**Kick-off: two-door storage cabinet for utility rooms**

Our furniture retailers want a tall, narrow floor cabinet with two doors and adjustable shelves, sold flat-packed, for laundries, pantries and small offices. Plan on 30,000 a year.

**Room and transport**
- Standing with doors shut: at most 650 mm wide, 420 mm deep over the handles and 1,900 mm high.
- At most 32 kg without packing. The parcel carrier takes cartons up to 1,900 mm long and 400 mm wide.

**Storage**
- Four shelves above the cabinet floor, at least three of them movable.
- Each shelf carries 5 kg and the cabinet floor 8 kg, spread evenly. No shelf may sag more than 3 mm, new or after years of use.
- Every level takes a basket 400 mm wide, 220 mm deep and 200 mm high. With the shelves reset, the bottom space takes goods 450 mm tall.

**Use**
- The doors stay shut by themselves. The handles stand a 100 N outward pull and leave 15 mm for the fingers.
- Children will pull on it. It may use the masonry wall behind it, where the skirting is up to 15 mm thick. Whatever keeps it from tipping must stand 250 N away from the wall at the cabinet's top without letting go; a slight permanent bend is acceptable.
- Floors get mopped: keep all board at least 2 mm off the floor. Outer faces and shelf faces must wipe clean.

**Assembly**
- Buyers build it with a screwdriver and a hammer, without glue. A drill may be needed only for the wall.

**Cost**
- Aim for a works cost of 45 euros, packed.

We have the usual furniture works: lacquering, CNC routing, upholstery, panel sawing, edge banding, boring and packing. Our regular suppliers cover glass, mouldings, extrusions, pressed metal, solid timber, faced boards, fittings and cartons.

The designer's answer:

**What the limits leave me**

The basket sets the smallest inside: 400 mm between whatever hinges I use, and 220 mm of shelf behind them. The loads are small, 28 kg in all, but they stay on for years, so sag matters more than strength. The third case is a child pulling on a tall, shallow box with its doors open.

I start with the board, because it is nearly all of the mass. The panels I sketch come to about 34.5 litres at 12 mm thick. At 750 kg/m³ that is 26 kg, and backs and fittings bring the cabinet to 28 kg. In ordinary 16 mm board the same panels weigh 34.5 kg before the backs go on, which breaks the 32 kg limit. So the carcass and doors are 12 mm board. Only the four shelves are 16 mm, against sag, and they take the cabinet to 29.8 kg.

I choose MDF bought with white melamine faces. Particleboard is cheaper, but I want to drive 4 mm screws into 12 mm edges, with only 4 mm of board left on either side, and MDF's dense edge suits that better. The price aim rules out lacquering; a bought face already wipes clean. PVC edge band, 0.5 mm thick, goes only on the front edges of the sides, top, base and shelves, and all round the doors.

Width is a trade against sag. Using the full 650 mm would stretch the shelf span from 528 to about 613 mm and raise the sag by about 60 percent. I take 536 mm clear and 560 mm over the sides. For depth, the limit would allow a carcass of about 355 mm standing 20 mm off the wall, but the extra board costs 2.3 kg and I have only 2.2 kg spare. At 320 mm I can still fit 250 mm shelves behind the hinges. The sides are 1,690 mm high, one piece each, and fit the carton.

**A carcass that a screwdriver can build**

Top, base and fixed shelf stand between the sides, all 536 mm long. Twelve 4 x 40 screws pass through the sides and run 28 mm into 3 mm pilots in the panel ends. Cam fittings would hide the heads, but an ordinary 15 mm cam housing wants a bore about 12 mm deep, which is the whole board. Screws are also cheaper, so I accept six visible heads on each side.

Four loose shelves would leave the sides untied for 1,596 mm. A loose shelf pushed against one side has only 7 mm of pin under its other end, so the sides must not spread. I therefore fix one shelf at 1,130 mm, which cuts the longest free stretch to 1,040 mm. The other three rest on plastic pins, with five levels to choose from. Shallow seats underneath keep them from sliding.

The plinth, 70 mm high, supports the front of the base and hangs between the sides on two dry dowels at each end. Four nail-on glides lift everything 3 mm off the floor.

The back keeps the frame square. One sheet would be 554 mm wide and would not go in a 400 mm carton, so I split it into two 276 mm sheets of 2.5 mm faced MDF. An extruded PVC H-profile joins them at the centre, and 32 nails hold them. The profile stands 1.5 mm into the cabinet, so the fixed shelf is notched and the loose shelves stop short of it.

**Hanging a 12 mm door**

The doors lie over the front edges of the carcass. Inset doors would need an even gap all round a frame that the buyer has squared by eye. These lap the sides by 4.5 mm and leave 3 mm between them.

The common 35 mm hinge cup needs a bore of 11 mm or more, which would nearly come through. I use a 26 mm cup in a bore 9.5 mm deep, leaving 2.5 mm. The hinges are bought and sprung, so I leave out a catch unless their test calls for one. The flange and plate are pressed up 3 mm, so a 12 mm screw goes only 9 mm into the board. A third hinge halves the unsupported length of a thin door, from 1,420 to 710 mm. The links meet at 95 degrees, and the arms leave about 490 mm between them for the basket.

Each door's drilling is symmetrical about its mid-length, so one piece serves both hands. The handles are moulded in ABS, with cored feet and a bar 17 mm clear of the door.

**Keeping it upright**

Empty, with both doors open, the centre of mass lies about 61 mm behind the front of the glides and 880 mm up. That tips at 61/880, about 4 degrees. A deeper base would cost room and mass, so the cabinet is tied to the wall.

A bought steel angle stands on the top, with its wall screw 23 mm up. A slotted foot would follow any skirting, but under a pull it would also let the cabinet's top slide up to 20 mm forwards, until a screw met the slot's end with a jerk. So the foot has two round holes, and the angle always reaches 20 mm behind the back profile. That clears the skirting; where there is none, the cabinet stands off the wall all the same. At 250 N the rear foot screw sees 250 x 23/30.5 = 189 N. I estimate its hold at about 530 N, still to be tested. The angle sees 250 x 21.75 = 5.4 N m. A section 20 x 2.5 mm in mild steel starts to yield at 4.9 N m and folds at 7.3 N m, so it bends slightly and holds. The 24.5 mm of foot that overhangs the top's rear edge carries the same moment and bends with it.

**Making and building it**

At 30,000 a year the panels are sawn as plain rectangles, then banded and bored where they need it, with a few stock drill sizes. The doors and shelves also go over the router for cup bores, seats and the notch. The profile is extruded and cut to length, and the handle justifies an injection mould. Hinges, pins, glides, dowels, screws, nails, bracket and plug are catalogue parts.

The buyer fits hinge plates, pins and glides to the sides, then stands the plinth on its dowels against one side and screws on the base, fixed shelf and top. The other side closes the box. Next come the profile and backs, squared and nailed. The cabinet is stood up and tied to the wall before the loose shelves go in and the doors are hung.

**Check against the brief**

- **Size:** met. It is 564.5 mm wide over the glides, 364.5 mm deep over handles and back profile, and 1,726 mm high over the bracket. From the wall to the front of the handles it takes 384.5 mm.
- **Mass and carton:** met at 29.8 kg with board of 750 kg/m³. The 32 kg limit holds up to about 800 kg/m³, so the supplier must confirm the density. The largest panel is 1,690 x 320 mm.
- **Shelf count and loads:** met by calculation. A loaded loose shelf sees 65 x 528/8 = 4,290 N mm, or 0.4 MPa, and the base about 0.8 MPa even without its plinth, against a bending strength of about 20 MPa for MDF.
- **Sag:** met by calculation, new and after years. With E = 3,000 MPa a loose shelf of 12 mm board would sag 5 x 61 x 528³/(384 x 3,000 x 36,000) = 1.1 mm. Creep can triple that to about 3.2 mm under constant full load. The fixed shelf, taken with free ends over 536 mm, would reach 3.4 mm. All four are therefore 16 mm, at the price of a second board to buy and band. The sag of a loose shelf after years is then 3 x 5 x 65 x 528³/(384 x 3,000 x 85,300) = 1.5 mm, and the same sum over 536 mm gives the fixed shelf 1.5 mm too.
- **Baskets and tall goods:** met with the two lower shelves at 470 and 790 mm, or at 630 and 870 mm. The tightest level is then 224 mm high, and in the second setting the bottom space reaches 540 mm.
- **Doors staying shut:** to be tested with the chosen hinge.
- **Handles:** finger room met at 17 mm. The 100 N pull gives about 24 MPa in the bar, to be tested.
- **Wall tie and skirting:** skirting met, with 20 mm free behind the back profile. The 250 N holds on paper as a steady pull and is to be tested, plug and wall included.
- **Wet floor and wiping:** met, at 3 mm clear and with melamine faces. The cut ends of the sides and the plinth's lower edge are bare MDF and will swell if they stay wet. They must be banded or sealed, which isn't in the model yet.
- **Tools:** met. Every screw and dowel in the cabinet has its bored hole, the nails take a hammer, and only the wall plug needs a drill.
- **Cost:** not costed. Parts, works time and packing have to be priced against the 45 euros before release. Bought-faced board, plain screws and one door for both hands serve it.

Three more weak spots are my own choices. The cabinet is unsafe until it is tied; this stays open until the pack has a warning and instructions to tie it first. The open doors leave only about 510 mm between them, so once they are hung every loose shelf must be canted to go in or out. The deep screw bosses may leave light sink marks on the handles.

design.py (build123d, millimetres) builds the pieces and their assembly, and ends with product, the parts list, where each made piece names the folder of its shop programs. Its other words: bodies: what moves as one, the first standing still; joins: how the copies of a body hold; joints: a tree, each at 0 in the pose drawn; stops: copies that meet at the end of a range; loops: pins that close a linkage; order: each copy with the way it comes from, and how far; show: about six seconds of the product at work; carries: the load of its use; yearly: how many are made in a year; spec: the ratings, loads, sizes and flows of such a product.

FILE: design.py
"""Flat-pack cabinet with two doors, one fixed shelf and three loose shelves."""
from build123d import *


# Carcass. Heights count from the foot of the sides, depths from their front edge.
BOARD = 12
BAND = 0.5  # edge band, on the front edges and all round the doors; panel sizes include it
HEIGHT, DEPTH, INNER_W = 1690, 320, 536
PLINTH_H, PLINTH_SETBACK = 70, 4
BASE_LEVEL, FIXED_LEVEL, TOP_LEVEL = PLINTH_H + BOARD / 2, 1130, HEIGHT - BOARD / 2
PANEL_SCREW_INSET, SHELF_SCREW_INSET = 48, 29
MARK_D, MARK_DEPTH = 5, 8  # the blind hole in the top edge of the left side

# Shelves
SHELF_BOARD, SHELF_DEPTH, SHELF_PLAY = 16, 250, 1  # thicker than the other boards, against sag
SHELF_LEVELS, SPARE_LEVELS = (470, 790, 1415), (630, 870)
PIN_HEAD_D, PIN_HEAD_L, PIN_SHANK_D, PIN_SHANK_L, PIN_INSET = 8, 8, 6.2, 8, 29  # the shank is a push fit in its hole
SEAT_DEPTH = 2  # seats under a loose shelf keep it from sliding off its pins

# Screws, dowels and their holes
SCREW_D, SCREW_HEAD_D, CLEAR_D, PILOT_D = 4, 8, 4.5, 2.8
LONG_SCREW, HANDLE_SCREW, SHORT_SCREW = 40, 25, 12
BLUNT_TIP, THREAD_PITCH = 0.7, 1.8  # the short screws have no point, so their thread bites to the end
END_PILOT_D, END_PILOT_DEPTH, PILOT_DEPTH, BLIND_DEPTH = 3, 30, 9.5, 9
PEG_D = 6  # dowels, and the holes for dowels and pins
DOWEL_L, DOWEL_IN_SIDE, DOWEL_PITCH = 30, 8, 32
DOWEL_HOLE_DEPTH = DOWEL_L - DOWEL_IN_SIDE + 1

# Backs, their joining profile and their nails
BACK_L, BACK_W, BACK_T, BACK_SEAM = 1616, 276, 2.5, 2
PROFILE_L, PROFILE_W, PROFILE_T, PROFILE_WALL = 1595, 15, 6, 1.5
NOTCH_W, NOTCH_DEPTH, NOTCH_R = 16, 2, 4  # lets the profile past the fixed shelf
NAIL_D, NAIL_L, NAIL_HEAD_D, NAIL_PITCH, NAILS_A_SIDE = 1.5, 20, 3.5, 150, 11
NAIL_FROM_SEAM, NAIL_INSET = 25, 5  # the inset counts from the inner faces of the carcass

# Doors and handles
DOOR_L, DOOR_W, DOOR_GAP = 1616, 271, 3
DOOR_LEVEL = (PLINTH_H + HEIGHT) / 2
OVERLAY = DOOR_W + DOOR_GAP / 2 - INNER_W / 2
HANDLE_L, HANDLE_W, HANDLE_H, HANDLE_PITCH, HANDLE_INSET = 160, 16, 28, 128, 30
FOOT_L, CAP_L, BAR_W, BAR_T, FINGER_GAP = 25, 33, 14, 10, 17
HANDLE_WALL, BAR_WALL, BOSS_D, BOSS_HOLE_D, RIB_T, DRAFT = 1.8, 2.4, 8, 3.3, 1.1, 1

# Glides
GLIDE_L, GLIDE_T, LIP_T, LIP_H, GLIDE_INSET = 18, 3, 2, 5, 42
GLIDE_GAP, GLIDE_RECESS_D, GLIDE_RECESS_DEPTH = BOARD + 0.5, 5, 1.2

# Standard 26 mm cup hinge with the shallow cup for 12 mm doors, on a cross plate drilled to System 32
HINGE_PITCH = 710
CUP_D, CUP_DEPTH, CUP_INSET, CUP_SCREW_PITCH, CUP_SCREW_OFFSET = 26, 9.5, 17, 38, 6
PLATE_SETBACK, PLATE_SCREW_PITCH, SETTING = 37, 32, 2
SHEET, FLANGE_H = 0.7, 3  # flange and wings are pressed up, which keeps the screw tips inside the board
CUP_H, FLANGE_W, FLANGE_GAP = 9, 27, 1.5
ARM_W, ARM_WALL, ARM_END, ADJUSTER_AT, CLAMP_AT = 12, 1, 58, 30, 50
SADDLE_H, SADDLE_L, COLLAR_L, NECK_D = 12, 31, 4, 2.5
INSIDE_W = ARM_W - 2 * ARM_WALL
# Its four pivots, from the front inner corner of the side
ARM_OUTER, ARM_INNER, CUP_OUTER, CUP_INNER = (20.5, -6), (13, 0.5), (7, -2), (3, 1.5)
LINK_KNEE, LINK_T, EYE_D, PIVOT_D, HINGE_PLAY = (11, -4.5), 1.2, 3.5, 2, 0.1
SWING = 142.5  # of the door on the outer links; here the links meet, with the door open 95 degrees

# Anti-tip bracket, which the buyer stands on the top and screws to a plug in the wall.
# It always holds the cabinet off the wall, which leaves room for a skirting board
BRACKET_W, BRACKET_T, BRACKET_R, BRACKET_WALL_HOLE = 20, 2.5, 2.5, 23
BRACKET_SCREWS, SKIRTING = (55, 75), 20  # from its heel
BRACKET_L, BRACKET_H = BRACKET_SCREWS[1] + BRACKET_W / 2, BRACKET_WALL_HOLE + BRACKET_W / 2
BRACKET_HEEL = DEPTH + PROFILE_T - PROFILE_WALL + SKIRTING
TOP_PILOTS = [(INNER_W / 2, BRACKET_HEEL - x) for x in BRACKET_SCREWS]

# A loose shelf stands clear of the back profile, and its seats take the pins either way round
LOOSE_L, LOOSE_FRONT = INNER_W - SHELF_PLAY, DEPTH - NOTCH_DEPTH - SHELF_DEPTH
SEAT_ROWS = (PIN_INSET, SHELF_DEPTH - PIN_INSET)

# Hole patterns of a side, as (height, depth)
SHELF_FRONT = DEPTH - SHELF_DEPTH
PANEL_ROWS = (PANEL_SCREW_INSET, DEPTH - PANEL_SCREW_INSET)
SHELF_ROWS = (SHELF_FRONT + SHELF_SCREW_INSET, DEPTH - SHELF_SCREW_INSET)
PIN_ROWS = [LOOSE_FRONT + y for y in SEAT_ROWS]
PIN_DROP = (SHELF_BOARD + PIN_HEAD_D) / 2 - SEAT_DEPTH
HINGE_OFFSETS = (-HINGE_PITCH, 0, HINGE_PITCH)
SCREW_HOLES = [(h, y) for h, rows in ((BASE_LEVEL, PANEL_ROWS), (FIXED_LEVEL, SHELF_ROWS), (TOP_LEVEL, PANEL_ROWS)) for y in rows]
PIN_HOLES = [(h - PIN_DROP, y) for h in sorted(SHELF_LEVELS + SPARE_LEVELS) for y in PIN_ROWS]
DOWEL_HOLES = [((PLINTH_H + s * DOWEL_PITCH) / 2, PLINTH_SETBACK + BOARD / 2) for s in (-1, 1)]
PLATE_HOLES = [(DOOR_LEVEL + h + s * PLATE_SCREW_PITCH / 2, PLATE_SETBACK) for h in HINGE_OFFSETS for s in (-1, 1)]

# Hole patterns of a door, as (along it, from its hinge edge); turned end for end it serves either hand
CUP_BORES = [(DOOR_L / 2 + h, CUP_INSET) for h in HINGE_OFFSETS]
CUP_HOLES = [(x + s * CUP_SCREW_PITCH / 2, y + CUP_SCREW_OFFSET) for x, y in CUP_BORES for s in (-1, 1)]
HANDLE_HOLES = [((DOOR_L + s * HANDLE_PITCH) / 2, DOOR_W - HANDLE_INSET) for s in (-1, 1)]

# Holes in both ends of the cross panels, from their front or lower edge
FIXED_SHELF_HOLES = [y - SHELF_FRONT for y in SHELF_ROWS]
PLINTH_HOLES = [h for h, _ in DOWEL_HOLES]

CORNER = (Align.MIN, Align.MIN, Align.MAX)  # a board lies flat, its upper face at z = 0
UP = (Align.CENTER, Align.CENTER, Align.MIN)
DOWN = (Align.CENTER, Align.CENTER, Align.MAX)
ON_SIDE = Plane(origin=(0, 0, 0), x_dir=(0, 0, 1), z_dir=(1, 0, 0)).location
SUNK_SLOT = (SCREW_HEAD_D, (SCREW_HEAD_D - CLEAR_D) / 2, 45), (CLEAR_D, FLANGE_H, 0)  # width, depth and taper of its two cuts


def end_faces(rows, board=BOARD):
    """The mouths of the holes in both ends of a cross panel."""
    return [Plane((x, y, -board / 2), z_dir=(out, 0, 0)).location for x, out in ((0, -1), (INNER_W, 1)) for y in rows]


def make_right_side():
    with BuildPart() as side:
        with Locations((0, BAND)):
            Box(HEIGHT, DEPTH - BAND, BOARD, align=CORNER)
        with Locations(PIN_HOLES + DOWEL_HOLES):
            Hole(PEG_D / 2, BLIND_DEPTH)
        with Locations(PLATE_HOLES):
            Hole(PILOT_D / 2, PILOT_DEPTH)
        with Locations([Location((h, y, -BOARD), (180, 0, 0)) for h, y in SCREW_HOLES]):
            CounterSinkHole(CLEAR_D / 2, SCREW_HEAD_D / 2, counter_sink_angle=90)
    return side.part


def make_left_side():
    with BuildPart() as side:
        add(make_right_side())
        mirror(about=Plane.XZ.offset(-DEPTH / 2), mode=Mode.REPLACE)
        with Locations(Location((HEIGHT, DEPTH / 2, -BOARD / 2), (0, 90, 0))):
            Hole(MARK_D / 2, MARK_DEPTH)
    return side.part


def make_base():
    with BuildPart() as base:
        with Locations((0, BAND)):
            Box(INNER_W, DEPTH - BAND, BOARD, align=CORNER)
        with Locations(end_faces(PANEL_ROWS)):
            Hole(END_PILOT_D / 2, END_PILOT_DEPTH)
    return base.part


def make_top():
    with BuildPart() as top:
        add(make_base())
        with Locations(TOP_PILOTS):  # through, so that either face may lie up
            Hole(PILOT_D / 2)
    return top.part


def make_fixed_shelf():
    with BuildPart() as shelf:
        with Locations((0, BAND)):
            Box(INNER_W, SHELF_DEPTH - BAND, SHELF_BOARD, align=CORNER)
        with BuildSketch(), Locations((INNER_W / 2, SHELF_DEPTH - NOTCH_DEPTH + NOTCH_R)):
            SlotCenterToCenter(NOTCH_W, 2 * NOTCH_R)
        extrude(amount=-SHELF_BOARD, mode=Mode.SUBTRACT)
        with Locations(end_faces(FIXED_SHELF_HOLES, SHELF_BOARD)):
            Hole(END_PILOT_D / 2, END_PILOT_DEPTH)
    return shelf.part


def make_loose_shelf():
    with BuildPart() as shelf:
        with Locations((0, BAND)):
            Box(LOOSE_L, SHELF_DEPTH - BAND, SHELF_BOARD, align=CORNER)
        with BuildSketch(Plane.XY.offset(-SHELF_BOARD)), Locations([(x, y) for x in (0, LOOSE_L) for y in SEAT_ROWS]):
            SlotCenterToCenter(2 * PIN_HEAD_L, PIN_HEAD_D)
        extrude(amount=SEAT_DEPTH, mode=Mode.SUBTRACT)
    return shelf.part


def make_plinth():
    with BuildPart() as plinth:
        Box(INNER_W, PLINTH_H, BOARD, align=CORNER)
        with Locations(end_faces(PLINTH_HOLES)):
            Hole(PEG_D / 2, DOWEL_HOLE_DEPTH)
    return plinth.part


def make_door():
    with BuildPart() as door:
        with Locations((BAND, BAND)):
            Box(DOOR_L - 2 * BAND, DOOR_W - 2 * BAND, BOARD, align=CORNER)
        with Locations(CUP_BORES):
            Hole(CUP_D / 2, CUP_DEPTH)
        with Locations(CUP_HOLES):
            Hole(PILOT_D / 2, PILOT_DEPTH)
        with Locations(HANDLE_HOLES):
            CounterSinkHole(CLEAR_D / 2, SCREW_HEAD_D / 2, counter_sink_angle=90)
    return door.part


def make_back():
    with BuildPart() as back:
        Box(BACK_L, BACK_W, BACK_T, align=CORNER)
    return back.part


def make_back_profile():
    with BuildPart() as profile:
        with BuildSketch():
            Rectangle(PROFILE_W, PROFILE_T)
            Rectangle(PROFILE_W, PROFILE_T - 2 * PROFILE_WALL, mode=Mode.SUBTRACT)
            Rectangle(PROFILE_WALL, PROFILE_T)
        extrude(amount=PROFILE_L)
    return profile.part


def make_handle():
    """Stands on z = 0; the mould parts at the underside of the bar."""
    parting, roof = Plane.XY.offset(FINGER_GAP), HANDLE_H - HANDLE_WALL
    foot_pitch, span = HANDLE_L - FOOT_L, HANDLE_L - 2 * FOOT_L
    with BuildPart() as handle:
        with BuildSketch(Plane.YZ) as bar, Locations((0, FINGER_GAP)):
            Trapezoid(BAR_W, BAR_T, 90 - DRAFT, align=(Align.CENTER, Align.MIN))
            fillet(bar.vertices().group_by(Axis.Y)[-1], 2.5)
        extrude(amount=foot_pitch / 2, both=True)
        with BuildSketch(parting), GridLocations(foot_pitch, 0, 2, 1):
            RectangleRounded(FOOT_L, HANDLE_W, 2)
        extrude(amount=-FINGER_GAP, taper=DRAFT)
        with BuildSketch(parting), GridLocations(HANDLE_L - CAP_L, 0, 2, 1):
            RectangleRounded(CAP_L, HANDLE_W, 2)
        extrude(amount=HANDLE_H - FINGER_GAP, taper=DRAFT)
        fillet(handle.edges().group_by(Axis.Z)[-1], 1)
        # two channels under the bar
        with BuildSketch(parting), GridLocations(0, (BAR_W - BAR_WALL) / 2, 1, 2):
            RectangleRounded(span, (BAR_W - 3 * BAR_WALL) / 2, 1.2)
        extrude(amount=BAR_T - BAR_WALL, taper=DRAFT, mode=Mode.SUBTRACT)
        fillet(handle.edges(Select.LAST).group_by(Axis.Z)[-1], 0.8)
        # hollow feet, each with a ribbed screw boss
        with BuildSketch(), GridLocations(foot_pitch, 0, 2, 1):
            RectangleRounded(FOOT_L - 2 * HANDLE_WALL, HANDLE_W - 2 * HANDLE_WALL, 1.2)
        extrude(amount=roof, taper=DRAFT, mode=Mode.SUBTRACT)
        fillet(handle.edges(Select.LAST).group_by(Axis.Z)[-1], 0.6)
        with BuildSketch(), GridLocations(HANDLE_PITCH, 0, 2, 1):
            Circle(BOSS_D / 2)
        extrude(amount=roof, taper=-DRAFT / 2)
        with BuildSketch(), GridLocations(HANDLE_PITCH, 0, 2, 1):
            Rectangle(RIB_T, HANDLE_W - 1.5 * HANDLE_WALL)
        extrude(amount=roof, taper=-DRAFT / 2)
        with BuildSketch(), GridLocations(HANDLE_PITCH, 0, 2, 1):
            Circle(BOSS_HOLE_D / 2)
        extrude(amount=roof, taper=DRAFT / 2, mode=Mode.SUBTRACT)
    return handle.part


# Bought parts
def make_band(length, width):
    with BuildPart() as band:
        Box(length, BAND, width, align=CORNER)
    return band.part


def make_glide():
    """The foot of the side stands on z = 0, between the lips."""
    with BuildPart() as glide:
        with BuildSketch():
            RectangleRounded(GLIDE_L, GLIDE_GAP + 2 * LIP_T, LIP_T)
        extrude(amount=-GLIDE_T, taper=DRAFT)
        fillet(glide.edges().group_by(Axis.Z)[0], 1)
        with BuildSketch(), GridLocations(0, GLIDE_GAP + LIP_T, 1, 2):
            Rectangle(GLIDE_L - 2 * LIP_T, LIP_T)
        extrude(amount=LIP_H, taper=3)
        with Locations(Location((0, 0, -GLIDE_T), (180, 0, 0))):
            CounterBoreHole(NAIL_D / 2 + 0.1, GLIDE_RECESS_D / 2, GLIDE_RECESS_DEPTH)
    return glide.part


def make_shelf_pin():
    """The shoulder is at z = 0."""
    with BuildPart() as pin:
        Cylinder(PIN_HEAD_D / 2, PIN_HEAD_L, align=UP)
        Cylinder(PIN_SHANK_D / 2, PIN_SHANK_L, align=DOWN)
        fillet(pin.edges().group_by(Axis.Z)[-1], 0.8)
        chamfer(pin.edges().group_by(Axis.Z)[0], 0.5)
    return pin.part


def make_wall_bracket():
    """The foot lies on z = 0, the upright against x = 0."""
    with BuildPart() as bracket:
        with BuildSketch(Plane.XZ) as angle:
            Rectangle(BRACKET_L, BRACKET_T, align=Align.MIN)
            Rectangle(BRACKET_T, BRACKET_H, align=Align.MIN)
            fillet(angle.vertices().sort_by_distance((BRACKET_T, BRACKET_T))[0], BRACKET_R)
            fillet(angle.vertices().sort_by_distance((0, 0))[0], BRACKET_R + BRACKET_T)
        extrude(amount=BRACKET_W / 2, both=True)
        corners = bracket.edges().filter_by(Axis.Z).group_by(Axis.X)[-1] + bracket.edges().filter_by(Axis.X).group_by(Axis.Z)[-1]
        fillet(corners, BRACKET_W / 2 - 1)
        with Locations(Pos(BRACKET_T, 0, BRACKET_WALL_HOLE) * ON_SIDE):
            CounterSinkHole(CLEAR_D / 2, SCREW_HEAD_D / 2, counter_sink_angle=90)
        with Locations([(x, 0, BRACKET_T) for x in BRACKET_SCREWS]):
            CounterSinkHole(CLEAR_D / 2, SCREW_HEAD_D / 2, counter_sink_angle=90)
    return bracket.part


def make_hinge_arm():
    top = SADDLE_H + ARM_WALL
    with BuildPart() as arm:
        with BuildSketch():
            Polygon((19, -7.5), (22, -7.5), (22, 8), (top, 24), (top, ARM_END), (4, ARM_END), (4, 22),
                    (11, 10), (11, 0), (12, -1), (16, -1), (19, -4), align=None)
        extrude(amount=ARM_W / 2, both=True)
        with BuildSketch():
            Polygon((0, -8), (23, -8), (23, -2), (21, -2), (21, 7.5), (SADDLE_H, 23.5), (SADDLE_H, ARM_END), (0, ARM_END), align=None)
        extrude(amount=INSIDE_W / 2, both=True, mode=Mode.SUBTRACT)
        with Locations(ARM_OUTER, ARM_INNER):
            Cylinder(PIVOT_D / 2, ARM_W)
        # the fork that slides under the clamp screw and sets the depth
        with BuildSketch(Plane.YZ.offset(SADDLE_H)), Locations((ARM_END, 0)):
            SlotCenterToCenter(2 * (ARM_END - CLAMP_AT + SETTING), CLEAR_D)
        extrude(amount=ARM_WALL, mode=Mode.SUBTRACT)
        # the screw that sets the side gap hooks under the saddle's slot; it is in one with the arm
        with Locations(Pos(SADDLE_H, ADJUSTER_AT) * ON_SIDE):
            Cylinder(SCREW_D / 2, 4, align=UP)
            with Locations((0, 0, 4)):
                Cylinder(3.5, 2, align=UP)
            Cylinder(NECK_D / 2, SHEET + HINGE_PLAY, align=DOWN)
            with Locations((0, 0, -SHEET - HINGE_PLAY)):
                Cylinder(SCREW_D / 2, 1, align=DOWN)
    return arm.part


def make_hinge_cup():
    centre = CUP_INSET - OVERLAY
    rim, screws = Plane.XZ.offset(-FLANGE_H), [(centre + CUP_SCREW_OFFSET, s * CUP_SCREW_PITCH / 2) for s in (-1, 1)]
    with BuildPart() as cup:
        with BuildSketch(Plane.XZ), Locations((FLANGE_GAP, 0)):
            RectangleRounded(FLANGE_W, CUP_SCREW_PITCH + 12, 5, align=(Align.MIN, Align.CENTER))
        extrude(amount=-FLANGE_H)
        offset(amount=-SHEET, openings=cup.faces().sort_by(Axis.Y)[0])
        with BuildSketch(rim), Locations(screws):
            Circle(SCREW_HEAD_D / 2 + SHEET)
        extrude(amount=FLANGE_H, taper=30)
        for wall, mode in ((0, Mode.ADD), (SHEET, Mode.SUBTRACT)):
            with BuildSketch(rim), Locations((centre, 0)):
                Circle(CUP_D / 2 - HINGE_PLAY - wall)
                Rectangle(CUP_D, ARM_W + 1 + 2 * (SHEET - wall), mode=Mode.INTERSECT)
            extrude(amount=FLANGE_H + CUP_H - wall, mode=mode)
        with Locations((FLANGE_GAP, 0)):  # the rim is trimmed clear of the side
            Box(CUP_D, FLANGE_H, CUP_D, align=(Align.MAX, Align.MIN, Align.CENTER), mode=Mode.SUBTRACT)
        with Locations(CUP_OUTER, CUP_INNER):
            Cylinder(PIVOT_D / 2, ARM_W + 2)
        with Locations([Location((x, FLANGE_H, z), (-90, 0, 0)) for x, z in screws]):
            CounterSinkHole(CLEAR_D / 2, SCREW_HEAD_D / 2, counter_sink_angle=90)
    return cup.part


def make_hinge_link(*path):
    with BuildPart() as link:
        with BuildSketch():
            for start, end in zip(path, path[1:]):
                SlotCenterPoint((Vector(start) + Vector(end)) / 2, end, LINK_T)
            with Locations(path[0], path[-1]):
                Circle(EYE_D / 2)
                Circle((PIVOT_D + HINGE_PLAY) / 2, mode=Mode.SUBTRACT)
        extrude(amount=INSIDE_W / 2 - HINGE_PLAY, both=True)
    return link.part


def make_hinge_plate():
    wings, rear, saddle_w = Plane.YZ.offset(FLANGE_H), ARM_END - SETTING, INSIDE_W - HINGE_PLAY
    with BuildPart() as plate:
        with BuildSketch(Plane.YZ), Locations((PLATE_SETBACK, 0)):
            RectangleRounded(16, PLATE_SCREW_PITCH + 18, 6)
        extrude(amount=FLANGE_H)
        offset(amount=-SHEET, openings=plate.faces().sort_by(Axis.X)[0])
        for wall, mode in ((0, Mode.ADD), (SHEET, Mode.SUBTRACT)):
            with Locations((0, rear)):
                Box(SADDLE_H - wall, SADDLE_L, saddle_w - 2 * wall, align=(Align.MIN, Align.MAX, Align.CENTER), mode=mode)
        # countersunk slots set the door's height
        with BuildSketch(wings), Locations((PLATE_SETBACK, 0)), GridLocations(0, PLATE_SCREW_PITCH, 1, 2):
            SlotCenterToCenter(2 * SETTING, SCREW_HEAD_D + 2 * SHEET, rotation=90)
        extrude(amount=-FLANGE_H, taper=30)
        for width, depth, taper in SUNK_SLOT:
            with BuildSketch(wings), Locations((PLATE_SETBACK, 0)), GridLocations(0, PLATE_SCREW_PITCH, 1, 2):
                SlotCenterToCenter(2 * SETTING, width, rotation=90)
            extrude(amount=-depth, taper=taper, mode=Mode.SUBTRACT)
        # the slot for the arm's screw, and the tapped collar for the clamp screw
        with BuildSketch(Plane.YZ.offset(SADDLE_H)):
            SlotCenterPoint((rear - SADDLE_L, 0), (ADJUSTER_AT + SETTING, 0), NECK_D + HINGE_PLAY)
        extrude(amount=-SHEET, mode=Mode.SUBTRACT)
        with Locations(Pos(SADDLE_H, CLAMP_AT) * ON_SIDE):
            Cylinder(SCREW_D / 2 + SHEET, COLLAR_L, align=DOWN)
            Hole(SCREW_D / 2)
    return plate.part


def make_wood_screw(length, point=4.8, tip_r=0.15):
    r, head = SCREW_D / 2, SCREW_HEAD_D / 2
    with BuildPart() as screw:
        with BuildSketch(Plane.XZ):
            Polygon((0, 0), (0, -length), (tip_r, -length), (r, point - length), (r, r - head), (head, 0), align=None)
        revolve(axis=Axis.Z)
        with PolarLocations(0, 2, angular_range=180):
            Box(4, 1, 1.5, align=DOWN, mode=Mode.SUBTRACT)
    return screw.part


def make_clamp_screw():
    with BuildPart() as screw:
        Cylinder(SCREW_HEAD_D / 2, 3.1, align=UP)
        fillet(screw.edges().group_by(Axis.Z)[-1], 1.6)
        Cylinder(SCREW_D / 2, 8, align=DOWN)
    return screw.part

def make_nail():
    with BuildPart() as nail:
        Cylinder(NAIL_D / 2, NAIL_L, align=DOWN)
        chamfer(nail.edges().group_by(Axis.Z)[0], 0.6)
        Cylinder(NAIL_HEAD_D / 2, 0.5, align=UP)
    return nail.part


def make_dowel():
    with BuildPart() as dowel:
        Cylinder(PEG_D / 2, DOWEL_L, align=UP)
        chamfer(dowel.edges().filter_by(GeomType.CIRCLE), 0.8)
    return dowel.part


def make_wall_plug():
    with BuildPart() as plug:
        Cylinder(3, 30, align=UP)
        Hole(1.6)
        with Locations((0, 0, 12)):
            Box(6, 0.8, 18, align=UP, mode=Mode.SUBTRACT)
    return plug.part

def place(x, y, height, x_dir=(0, 0, 1), z_dir=(0, 1, 0)):
    return Plane((x, y, GLIDE_T + height), x_dir=x_dir, z_dir=z_dir).location


def flat(x, y, level, board=BOARD):
    """The place of a level board whose middle plane is at this height."""
    return Pos(x, y, GLIDE_T + level + board / 2)


HALF, HANDS = INNER_W / 2, (-1, 1)
BANDS = {"Side band": (HEIGHT, BOARD), "Panel band": (INNER_W, BOARD), "Fixed shelf band": (INNER_W, SHELF_BOARD),
         "Shelf band": (LOOSE_L, SHELF_BOARD), "Door band": (DOOR_L, BOARD), "Door end band": (DOOR_W - 2 * BAND, BOARD)}

if __name__ == "__main__":
    door_frames = [Pos(s * HALF, 0, GLIDE_T + DOOR_LEVEL) * Rot(0, 90 + 90 * s, 0) for s in HANDS]
    doors = [f * Plane((-OVERLAY, 0, -DOOR_L / 2), x_dir=(0, 0, 1), z_dir=(0, 1, 0)).location for f in door_frames]
    hinges = [f * Pos(0, 0, h) for f in door_frames for h in HINGE_OFFSETS]
    base_at, top_at, fixed_at = flat(-HALF, 0, BASE_LEVEL), flat(-HALF, 0, TOP_LEVEL), flat(-HALF, SHELF_FRONT, FIXED_LEVEL, SHELF_BOARD)
    shelves = [flat(-LOOSE_L / 2, LOOSE_FRONT, h, SHELF_BOARD) for h in SHELF_LEVELS]
    glides = [place(s * (HALF + BOARD / 2), y, 0, (0, 1, 0), (0, 0, 1)) for s in HANDS for y in (GLIDE_INSET, DEPTH - GLIDE_INSET)]
    wall_tie = place(0, BRACKET_HEEL, HEIGHT, (0, -1, 0), (0, 0, 1))
    nails = [(HALF + NAIL_INSET, DOOR_LEVEL + (i - NAILS_A_SIDE // 2) * NAIL_PITCH) for i in range(NAILS_A_SIDE)]
    nails += [(NAIL_FROM_SEAM + i * NAIL_PITCH, h) for i in (0, 1) for h in (PLINTH_H + BOARD - NAIL_INSET, HEIGHT - BOARD + NAIL_INSET)]
    nails += [(HALF + NAIL_INSET - NAIL_PITCH, FIXED_LEVEL)]

    door, handle, back, shelf = make_door(), make_handle(), make_back(), make_loose_shelf()
    glide, pin, dowel, nail = make_glide(), make_shelf_pin(), make_dowel(), make_nail()
    arm, cup, plate, clamp_screw = make_hinge_arm(), make_hinge_cup(), make_hinge_plate(), make_clamp_screw()
    outer_link, inner_link = make_hinge_link(ARM_OUTER, LINK_KNEE, CUP_OUTER), make_hinge_link(ARM_INNER, CUP_INNER)
    long_screw, handle_screw = make_wood_screw(LONG_SCREW), make_wood_screw(HANDLE_SCREW)
    short_screw = make_wood_screw(SHORT_SCREW, BLUNT_TIP, SCREW_D / 2 - BLUNT_TIP)
    side_band, panel_band, fixed_band, shelf_band, door_band, end_band = [make_band(*size) for size in BANDS.values()]

    assembly = Compound(children=[
        place(-HALF, DEPTH, 0, z_dir=(1, 0, 0)) * make_left_side(),  # Left side-1
        place(HALF, 0, 0, z_dir=(-1, 0, 0)) * make_right_side(),  # Right side-1
        *[place(x, 0, 0, z_dir=(-1, 0, 0)) * side_band for x in (-HALF - BOARD, HALF)],  # Side band
        base_at * make_base(),  # Base-1
        top_at * make_top(),  # Top-1
        fixed_at * make_fixed_shelf(),  # Fixed shelf-1
        *[at * panel_band for at in (base_at, top_at)],  # Panel band
        fixed_at * fixed_band,  # Fixed shelf band-1
        place(-HALF, PLINTH_SETBACK, 0, (1, 0, 0), (0, -1, 0)) * make_plinth(),  # Plinth-1
        *[place(s * (HALF + DOWEL_IN_SIDE), y, h, z_dir=(-s, 0, 0)) * dowel for s in HANDS for h, y in DOWEL_HOLES],  # Dowel
        *[place(s * (HALF + BOARD), y, h, z_dir=(s, 0, 0)) * long_screw for s in HANDS for h, y in SCREW_HOLES],  # Carcass screw
        *[at * glide for at in glides],  # Glide
        *[at * Location((0, 0, GLIDE_RECESS_DEPTH - GLIDE_T), (180, 0, 0)) * nail for at in glides],  # Glide nail
        *[place(x, DEPTH + BACK_T, DOOR_LEVEL - BACK_L / 2) * back for x in (-BACK_SEAM / 2 - BACK_W, BACK_SEAM / 2)],  # Back
        Pos(0, DEPTH + PROFILE_T / 2 - PROFILE_WALL, GLIDE_T + DOOR_LEVEL - PROFILE_L / 2) * make_back_profile(),  # Back profile-1
        *[place(s * x, DEPTH + BACK_T, h) * nail for s in HANDS for x, h in nails],  # Back nail
        *[place(s * HALF, y, h - PIN_DROP, (0, 1, 0), (-s, 0, 0)) * pin for s in HANDS for h in SHELF_LEVELS for y in PIN_ROWS],  # Shelf pin
        *[at * shelf for at in shelves],  # Loose shelf
        *[at * shelf_band for at in shelves],  # Shelf band
        *[at * door for at in doors],  # Door
        *[at * Pos(0, y) * door_band for at in doors for y in (0, DOOR_W - BAND)],  # Door band
        *[at * Pos(x, BAND) * Rot(0, 0, 90) * end_band for at in doors for x in (BAND, DOOR_L)],  # Door end band
        *[at * Location((DOOR_L / 2, DOOR_W - HANDLE_INSET, -BOARD), (180, 0, 0)) * handle for at in doors],  # Handle
        *[at * Pos(x, y) * handle_screw for at in doors for x, y in HANDLE_HOLES],  # Handle screw
        *[at * cup for at in hinges],  # Hinge cup
        *[at * Pos(x, y, FLANGE_H) * short_screw for at in doors for x, y in CUP_HOLES],  # Cup screw
        *[at * outer_link for at in hinges],  # Hinge outer link
        *[at * inner_link for at in hinges],  # Hinge inner link
        *[at * arm for at in hinges],  # Hinge arm
        *[at * plate for at in hinges],  # Hinge plate
        *[place(s * (HALF - FLANGE_H), y, h, z_dir=(-s, 0, 0)) * short_screw for s in HANDS for h, y in PLATE_HOLES],  # Plate screw
        *[at * Pos(SADDLE_H + ARM_WALL, CLAMP_AT) * ON_SIDE * clamp_screw for at in hinges],  # Clamp screw
        wall_tie * make_wall_bracket(),  # Wall bracket-1
        *[wall_tie * Pos(x, 0, BRACKET_T) * short_screw for x in BRACKET_SCREWS],  # Bracket screw
        wall_tie * Pos(BRACKET_T, 0, BRACKET_WALL_HOLE) * ON_SIDE * long_screw,  # Wall screw-1
        wall_tie * Location((0, 0, BRACKET_WALL_HOLE), (0, -90, 0)) * make_wall_plug(),  # Wall plug-1
    ])


LEFT, RIGHT, FRONT, REAR, BELOW, ABOVE = [-1, 0, 0], [1, 0, 0], [0, -1, 0], [0, 1, 0], [0, 0, -1], [0, 0, 1]
HINGE = {"bought": f"sprung concealed cup hinge {CUP_D} mm, cup {CUP_H} deep, half overlay, 95 deg", "material": "steel DC01", "finish": "nickel"}
NAIL = {"bought": f"nail {NAIL_D} x {NAIL_L}", "material": "mild steel S235", "finish": "zinc steel"}
FITTING_SCREW = {"bought": f"blunt countersunk fitting screw {SCREW_D} x {SHORT_SCREW}", "material": "bolt steel 23MnB4", "finish": "zinc steel",
                 "threads": [{"male": True, "d": SCREW_D, "pitch": -THREAD_PITCH, "from": [0, 0, -2], "to": [0, 0, -SHORT_SCREW]}]}


def copies(name, count, group=0):
    """The names of one group of count copies; the left hand is group 0 and the right hand group 1."""
    return [f"{name}-{group * count + n + 1}" for n in range(count)]


def put(names, way, travel=50):
    return {"put": names, "from": way, "travel": travel}


def panel_of(folder):
    return {"folder": folder, "material": "MDF", "finish": "white melamine"}


def pivot(s, point):
    return {"at": [s * (HALF - point[0]), point[1], GLIDE_T + DOOR_LEVEL], "axis": [0, 0, s]}


# The factory glues the bands on before it packs the panels
banded = dict(zip(["Base-1", "Top-1", "Fixed shelf-1", *copies("Loose shelf", 3)], copies("Panel band", 2) + ["Fixed shelf band-1"] + copies("Shelf band", 3)))
joins = [[band, panel, "glue"] for panel, band in banded.items()]
groups = [{"group": f"banded {panel}", "steps": [{"put": [panel]}, put([band], FRONT)]} for panel, band in banded.items()]

bodies, joints, loops, stops = {"carcass": ["Left side-1"]}, [], [], []
for i, (s, hand, inward) in enumerate(zip(HANDS, ("left", "right"), (RIGHT, LEFT))):
    side, leaf, inner, outer = f"{hand.title()} side-1", f"{hand} door", f"{hand} inner links", f"{hand} outer links"
    cups, arms, inners, outers = (copies(f"Hinge {part}", 3, i) for part in ("cup", "arm", "inner link", "outer link"))
    door_bands = copies("Door end band", 2, i) + copies("Door band", 2, i)
    bodies[leaf] = [f"Door-{i + 1}", *door_bands, f"Handle-{i + 1}", *copies("Handle screw", 2, i), *cups, *copies("Cup screw", 6, i)]
    bodies[inner], bodies[outer] = inners, outers
    joins += [[f"Side band-{i + 1}", side, "glue"], *[[name, f"Door-{i + 1}", "glue"] for name in door_bands]]
    joins += [[name, side, "press"] for name in copies("Shelf pin", 6, i)]
    joins += [[f"Loose shelf-{n // 2 + 1}", name, "rests"] for n, name in enumerate(copies("Shelf pin", 6, i))]
    joints += [
        {"name": outer, "type": "hinge", "on": "carcass", "moves": outer, **pivot(s, ARM_OUTER)},
        {"name": leaf, "type": "hinge", "on": outer, "moves": leaf, **pivot(s, CUP_OUTER), "range": [0, SWING], "holds_by": [cups[0], outers[0]]},
        {"name": inner, "type": "hinge", "on": "carcass", "moves": inner, **pivot(s, ARM_INNER)},
    ]
    loops += [{"between": [inner, leaf], **pivot(s, CUP_INNER)}]
    stops += [{"joint": leaf, "at": 0, "between": [f"Door-{i + 1}", banded["Top-1"]]}, {"joint": leaf, "at": SWING, "between": [inners[0], outers[0]]}]
    groups += [
        {"group": f"{hand} side", "steps": [
            {"put": [side]},
            put([f"Side band-{i + 1}"], FRONT),
            *[put(copies(name, count, i), inward) for name, count in (("Hinge plate", 3), ("Plate screw", 6), ("Clamp screw", 3), ("Shelf pin", 6))],
            put(copies("Glide", 2, i), BELOW),
            put(copies("Glide nail", 2, i), BELOW)]},
        {"group": leaf, "steps": [
            {"put": [f"Door-{i + 1}"]},
            *[put([name], way) for name, way in zip(door_bands, ([0, 0, s], [0, 0, -s], [s, 0, 0], inward))],
            put(cups + inners + outers + arms, REAR),
            put(copies("Cup screw", 6, i), REAR),
            put([f"Handle-{i + 1}"], FRONT),
            put(copies("Handle screw", 2, i), REAR)]},
    ]

product = {
    "name": "Two-door flat-pack cabinet",
    "yearly": 30000,
    "pieces": {
        "Left side": panel_of("left_side"),
        "Right side": panel_of("right_side"),
        "Base": panel_of("base"),
        "Top": panel_of("top"),
        "Fixed shelf": panel_of("fixed_shelf"),
        "Loose shelf": panel_of("loose_shelf"),
        "Plinth": panel_of("plinth"),
        "Door": panel_of("door"),
        "Back": panel_of("back"),
        "Back profile": {"folder": "back_profile", "material": "PVC", "finish": "white plastic"},
        "Handle": {"folder": "handle", "material": "ABS", "finish": "black plastic"},
        **{name: {"bought": f"edge band {width} x {BAND}, cut to {length:g}", "material": "PVC", "finish": "white plastic"} for name, (length, width) in BANDS.items()},
        "Glide": {"bought": f"nail-on U glide for {BOARD} mm board", "material": "PP", "finish": "black plastic"},
        "Shelf pin": {"bought": f"stepped shelf pin for a {PEG_D} mm hole", "material": "PP", "finish": "white plastic"},
        "Wall bracket": {"bought": f"angle bracket {BRACKET_L:g} x {BRACKET_H:g} x {BRACKET_W} x {BRACKET_T}", "material": "mild steel S235", "finish": "zinc steel"},
        "Hinge cup": {**HINGE, "grams": 15},
        "Hinge arm": {**HINGE, "grams": 15},
        "Hinge outer link": {**HINGE, "grams": 2},
        "Hinge inner link": {**HINGE, "grams": 1.5},
        "Hinge plate": {"bought": "cross mounting plate for cup hinge", "material": "steel DC01", "finish": "nickel", "grams": 11,
                        "threads": [{"male": False, "d": SCREW_D, "pitch": 0.7, "from": [SADDLE_H, CLAMP_AT, 0], "to": [SADDLE_H - COLLAR_L, CLAMP_AT, 0]}]},
        "Clamp screw": {"bought": "ISO7045 M4x8"},
        **{name: {"bought": f"WOOD {SCREW_D}x{LONG_SCREW}"} for name in ("Carcass screw", "Wall screw")},
        **{name: FITTING_SCREW for name in ("Cup screw", "Plate screw", "Bracket screw")},
        "Handle screw": {"bought": f"WOOD {SCREW_D}x{HANDLE_SCREW}"},
        "Back nail": NAIL,
        "Glide nail": NAIL,
        "Dowel": {"bought": f"fluted dowel {PEG_D} x {DOWEL_L}", "material": "beech", "finish": "beech"},
        "Wall plug": {"bought": "wall plug 6 x 30", "material": "PA6", "finish": "grey plastic"},
    },
    "bodies": bodies,
    "joins": joins,
    "joints": joints,
    "loops": loops,
    "stops": stops,
    "order": [
        *groups,
        {"put": ["@left side"]},
        put(copies("Dowel", 2), RIGHT),
        put(["Plinth-1"], RIGHT),
        put(copies("Dowel", 2, 1), RIGHT),
        *[put([f"@banded {panel}"], RIGHT) for panel in ("Base-1", "Fixed shelf-1", "Top-1")],
        put(copies("Carcass screw", 6), LEFT),
        put(["@right side"], RIGHT),
        put(copies("Carcass screw", 6, 1), RIGHT),
        put(["Back profile-1"], REAR),
        put(["Back-1"], LEFT, 300),
        put(["Back-2"], RIGHT, 300),
        put(copies("Back nail", 32), REAR),
        put(["Wall bracket-1"], ABOVE),
        put(copies("Bracket screw", 2), ABOVE),
        put(["Wall plug-1"], REAR),  # it goes into the wall, which is drilled above the standing cabinet before the bracket is set
        put(["Wall screw-1"], FRONT),
        *[{"put": [f"@banded {panel}"], "path": [[0, 0, 20], [0, -DEPTH - 20, 0]]} for panel in copies("Loose shelf", 3)],
        # each door is held open while its arms slide on and the clamp screws are tightened
        put(["@left door"], FRONT, 80),
        put(["@right door"], FRONT, 80),
    ],
    "show": [
        {"move": {"right door": SWING}, "seconds": 2},
        {"move": {"left door": SWING}, "seconds": 2},
        {"move": {"left door": 0, "right door": 0}, "seconds": 2},
    ],
    "carries": [{"on": [name], "newtons": 60} for name in ["Fixed shelf-1", *copies("Loose shelf", 3)]] + [{"on": ["Base-1"], "newtons": 100}],
    "spec": {"size": [INNER_W + BOARD + GLIDE_GAP + 2 * LIP_T, None, GLIDE_T + HEIGHT + BRACKET_H], "grams": 29800},
}
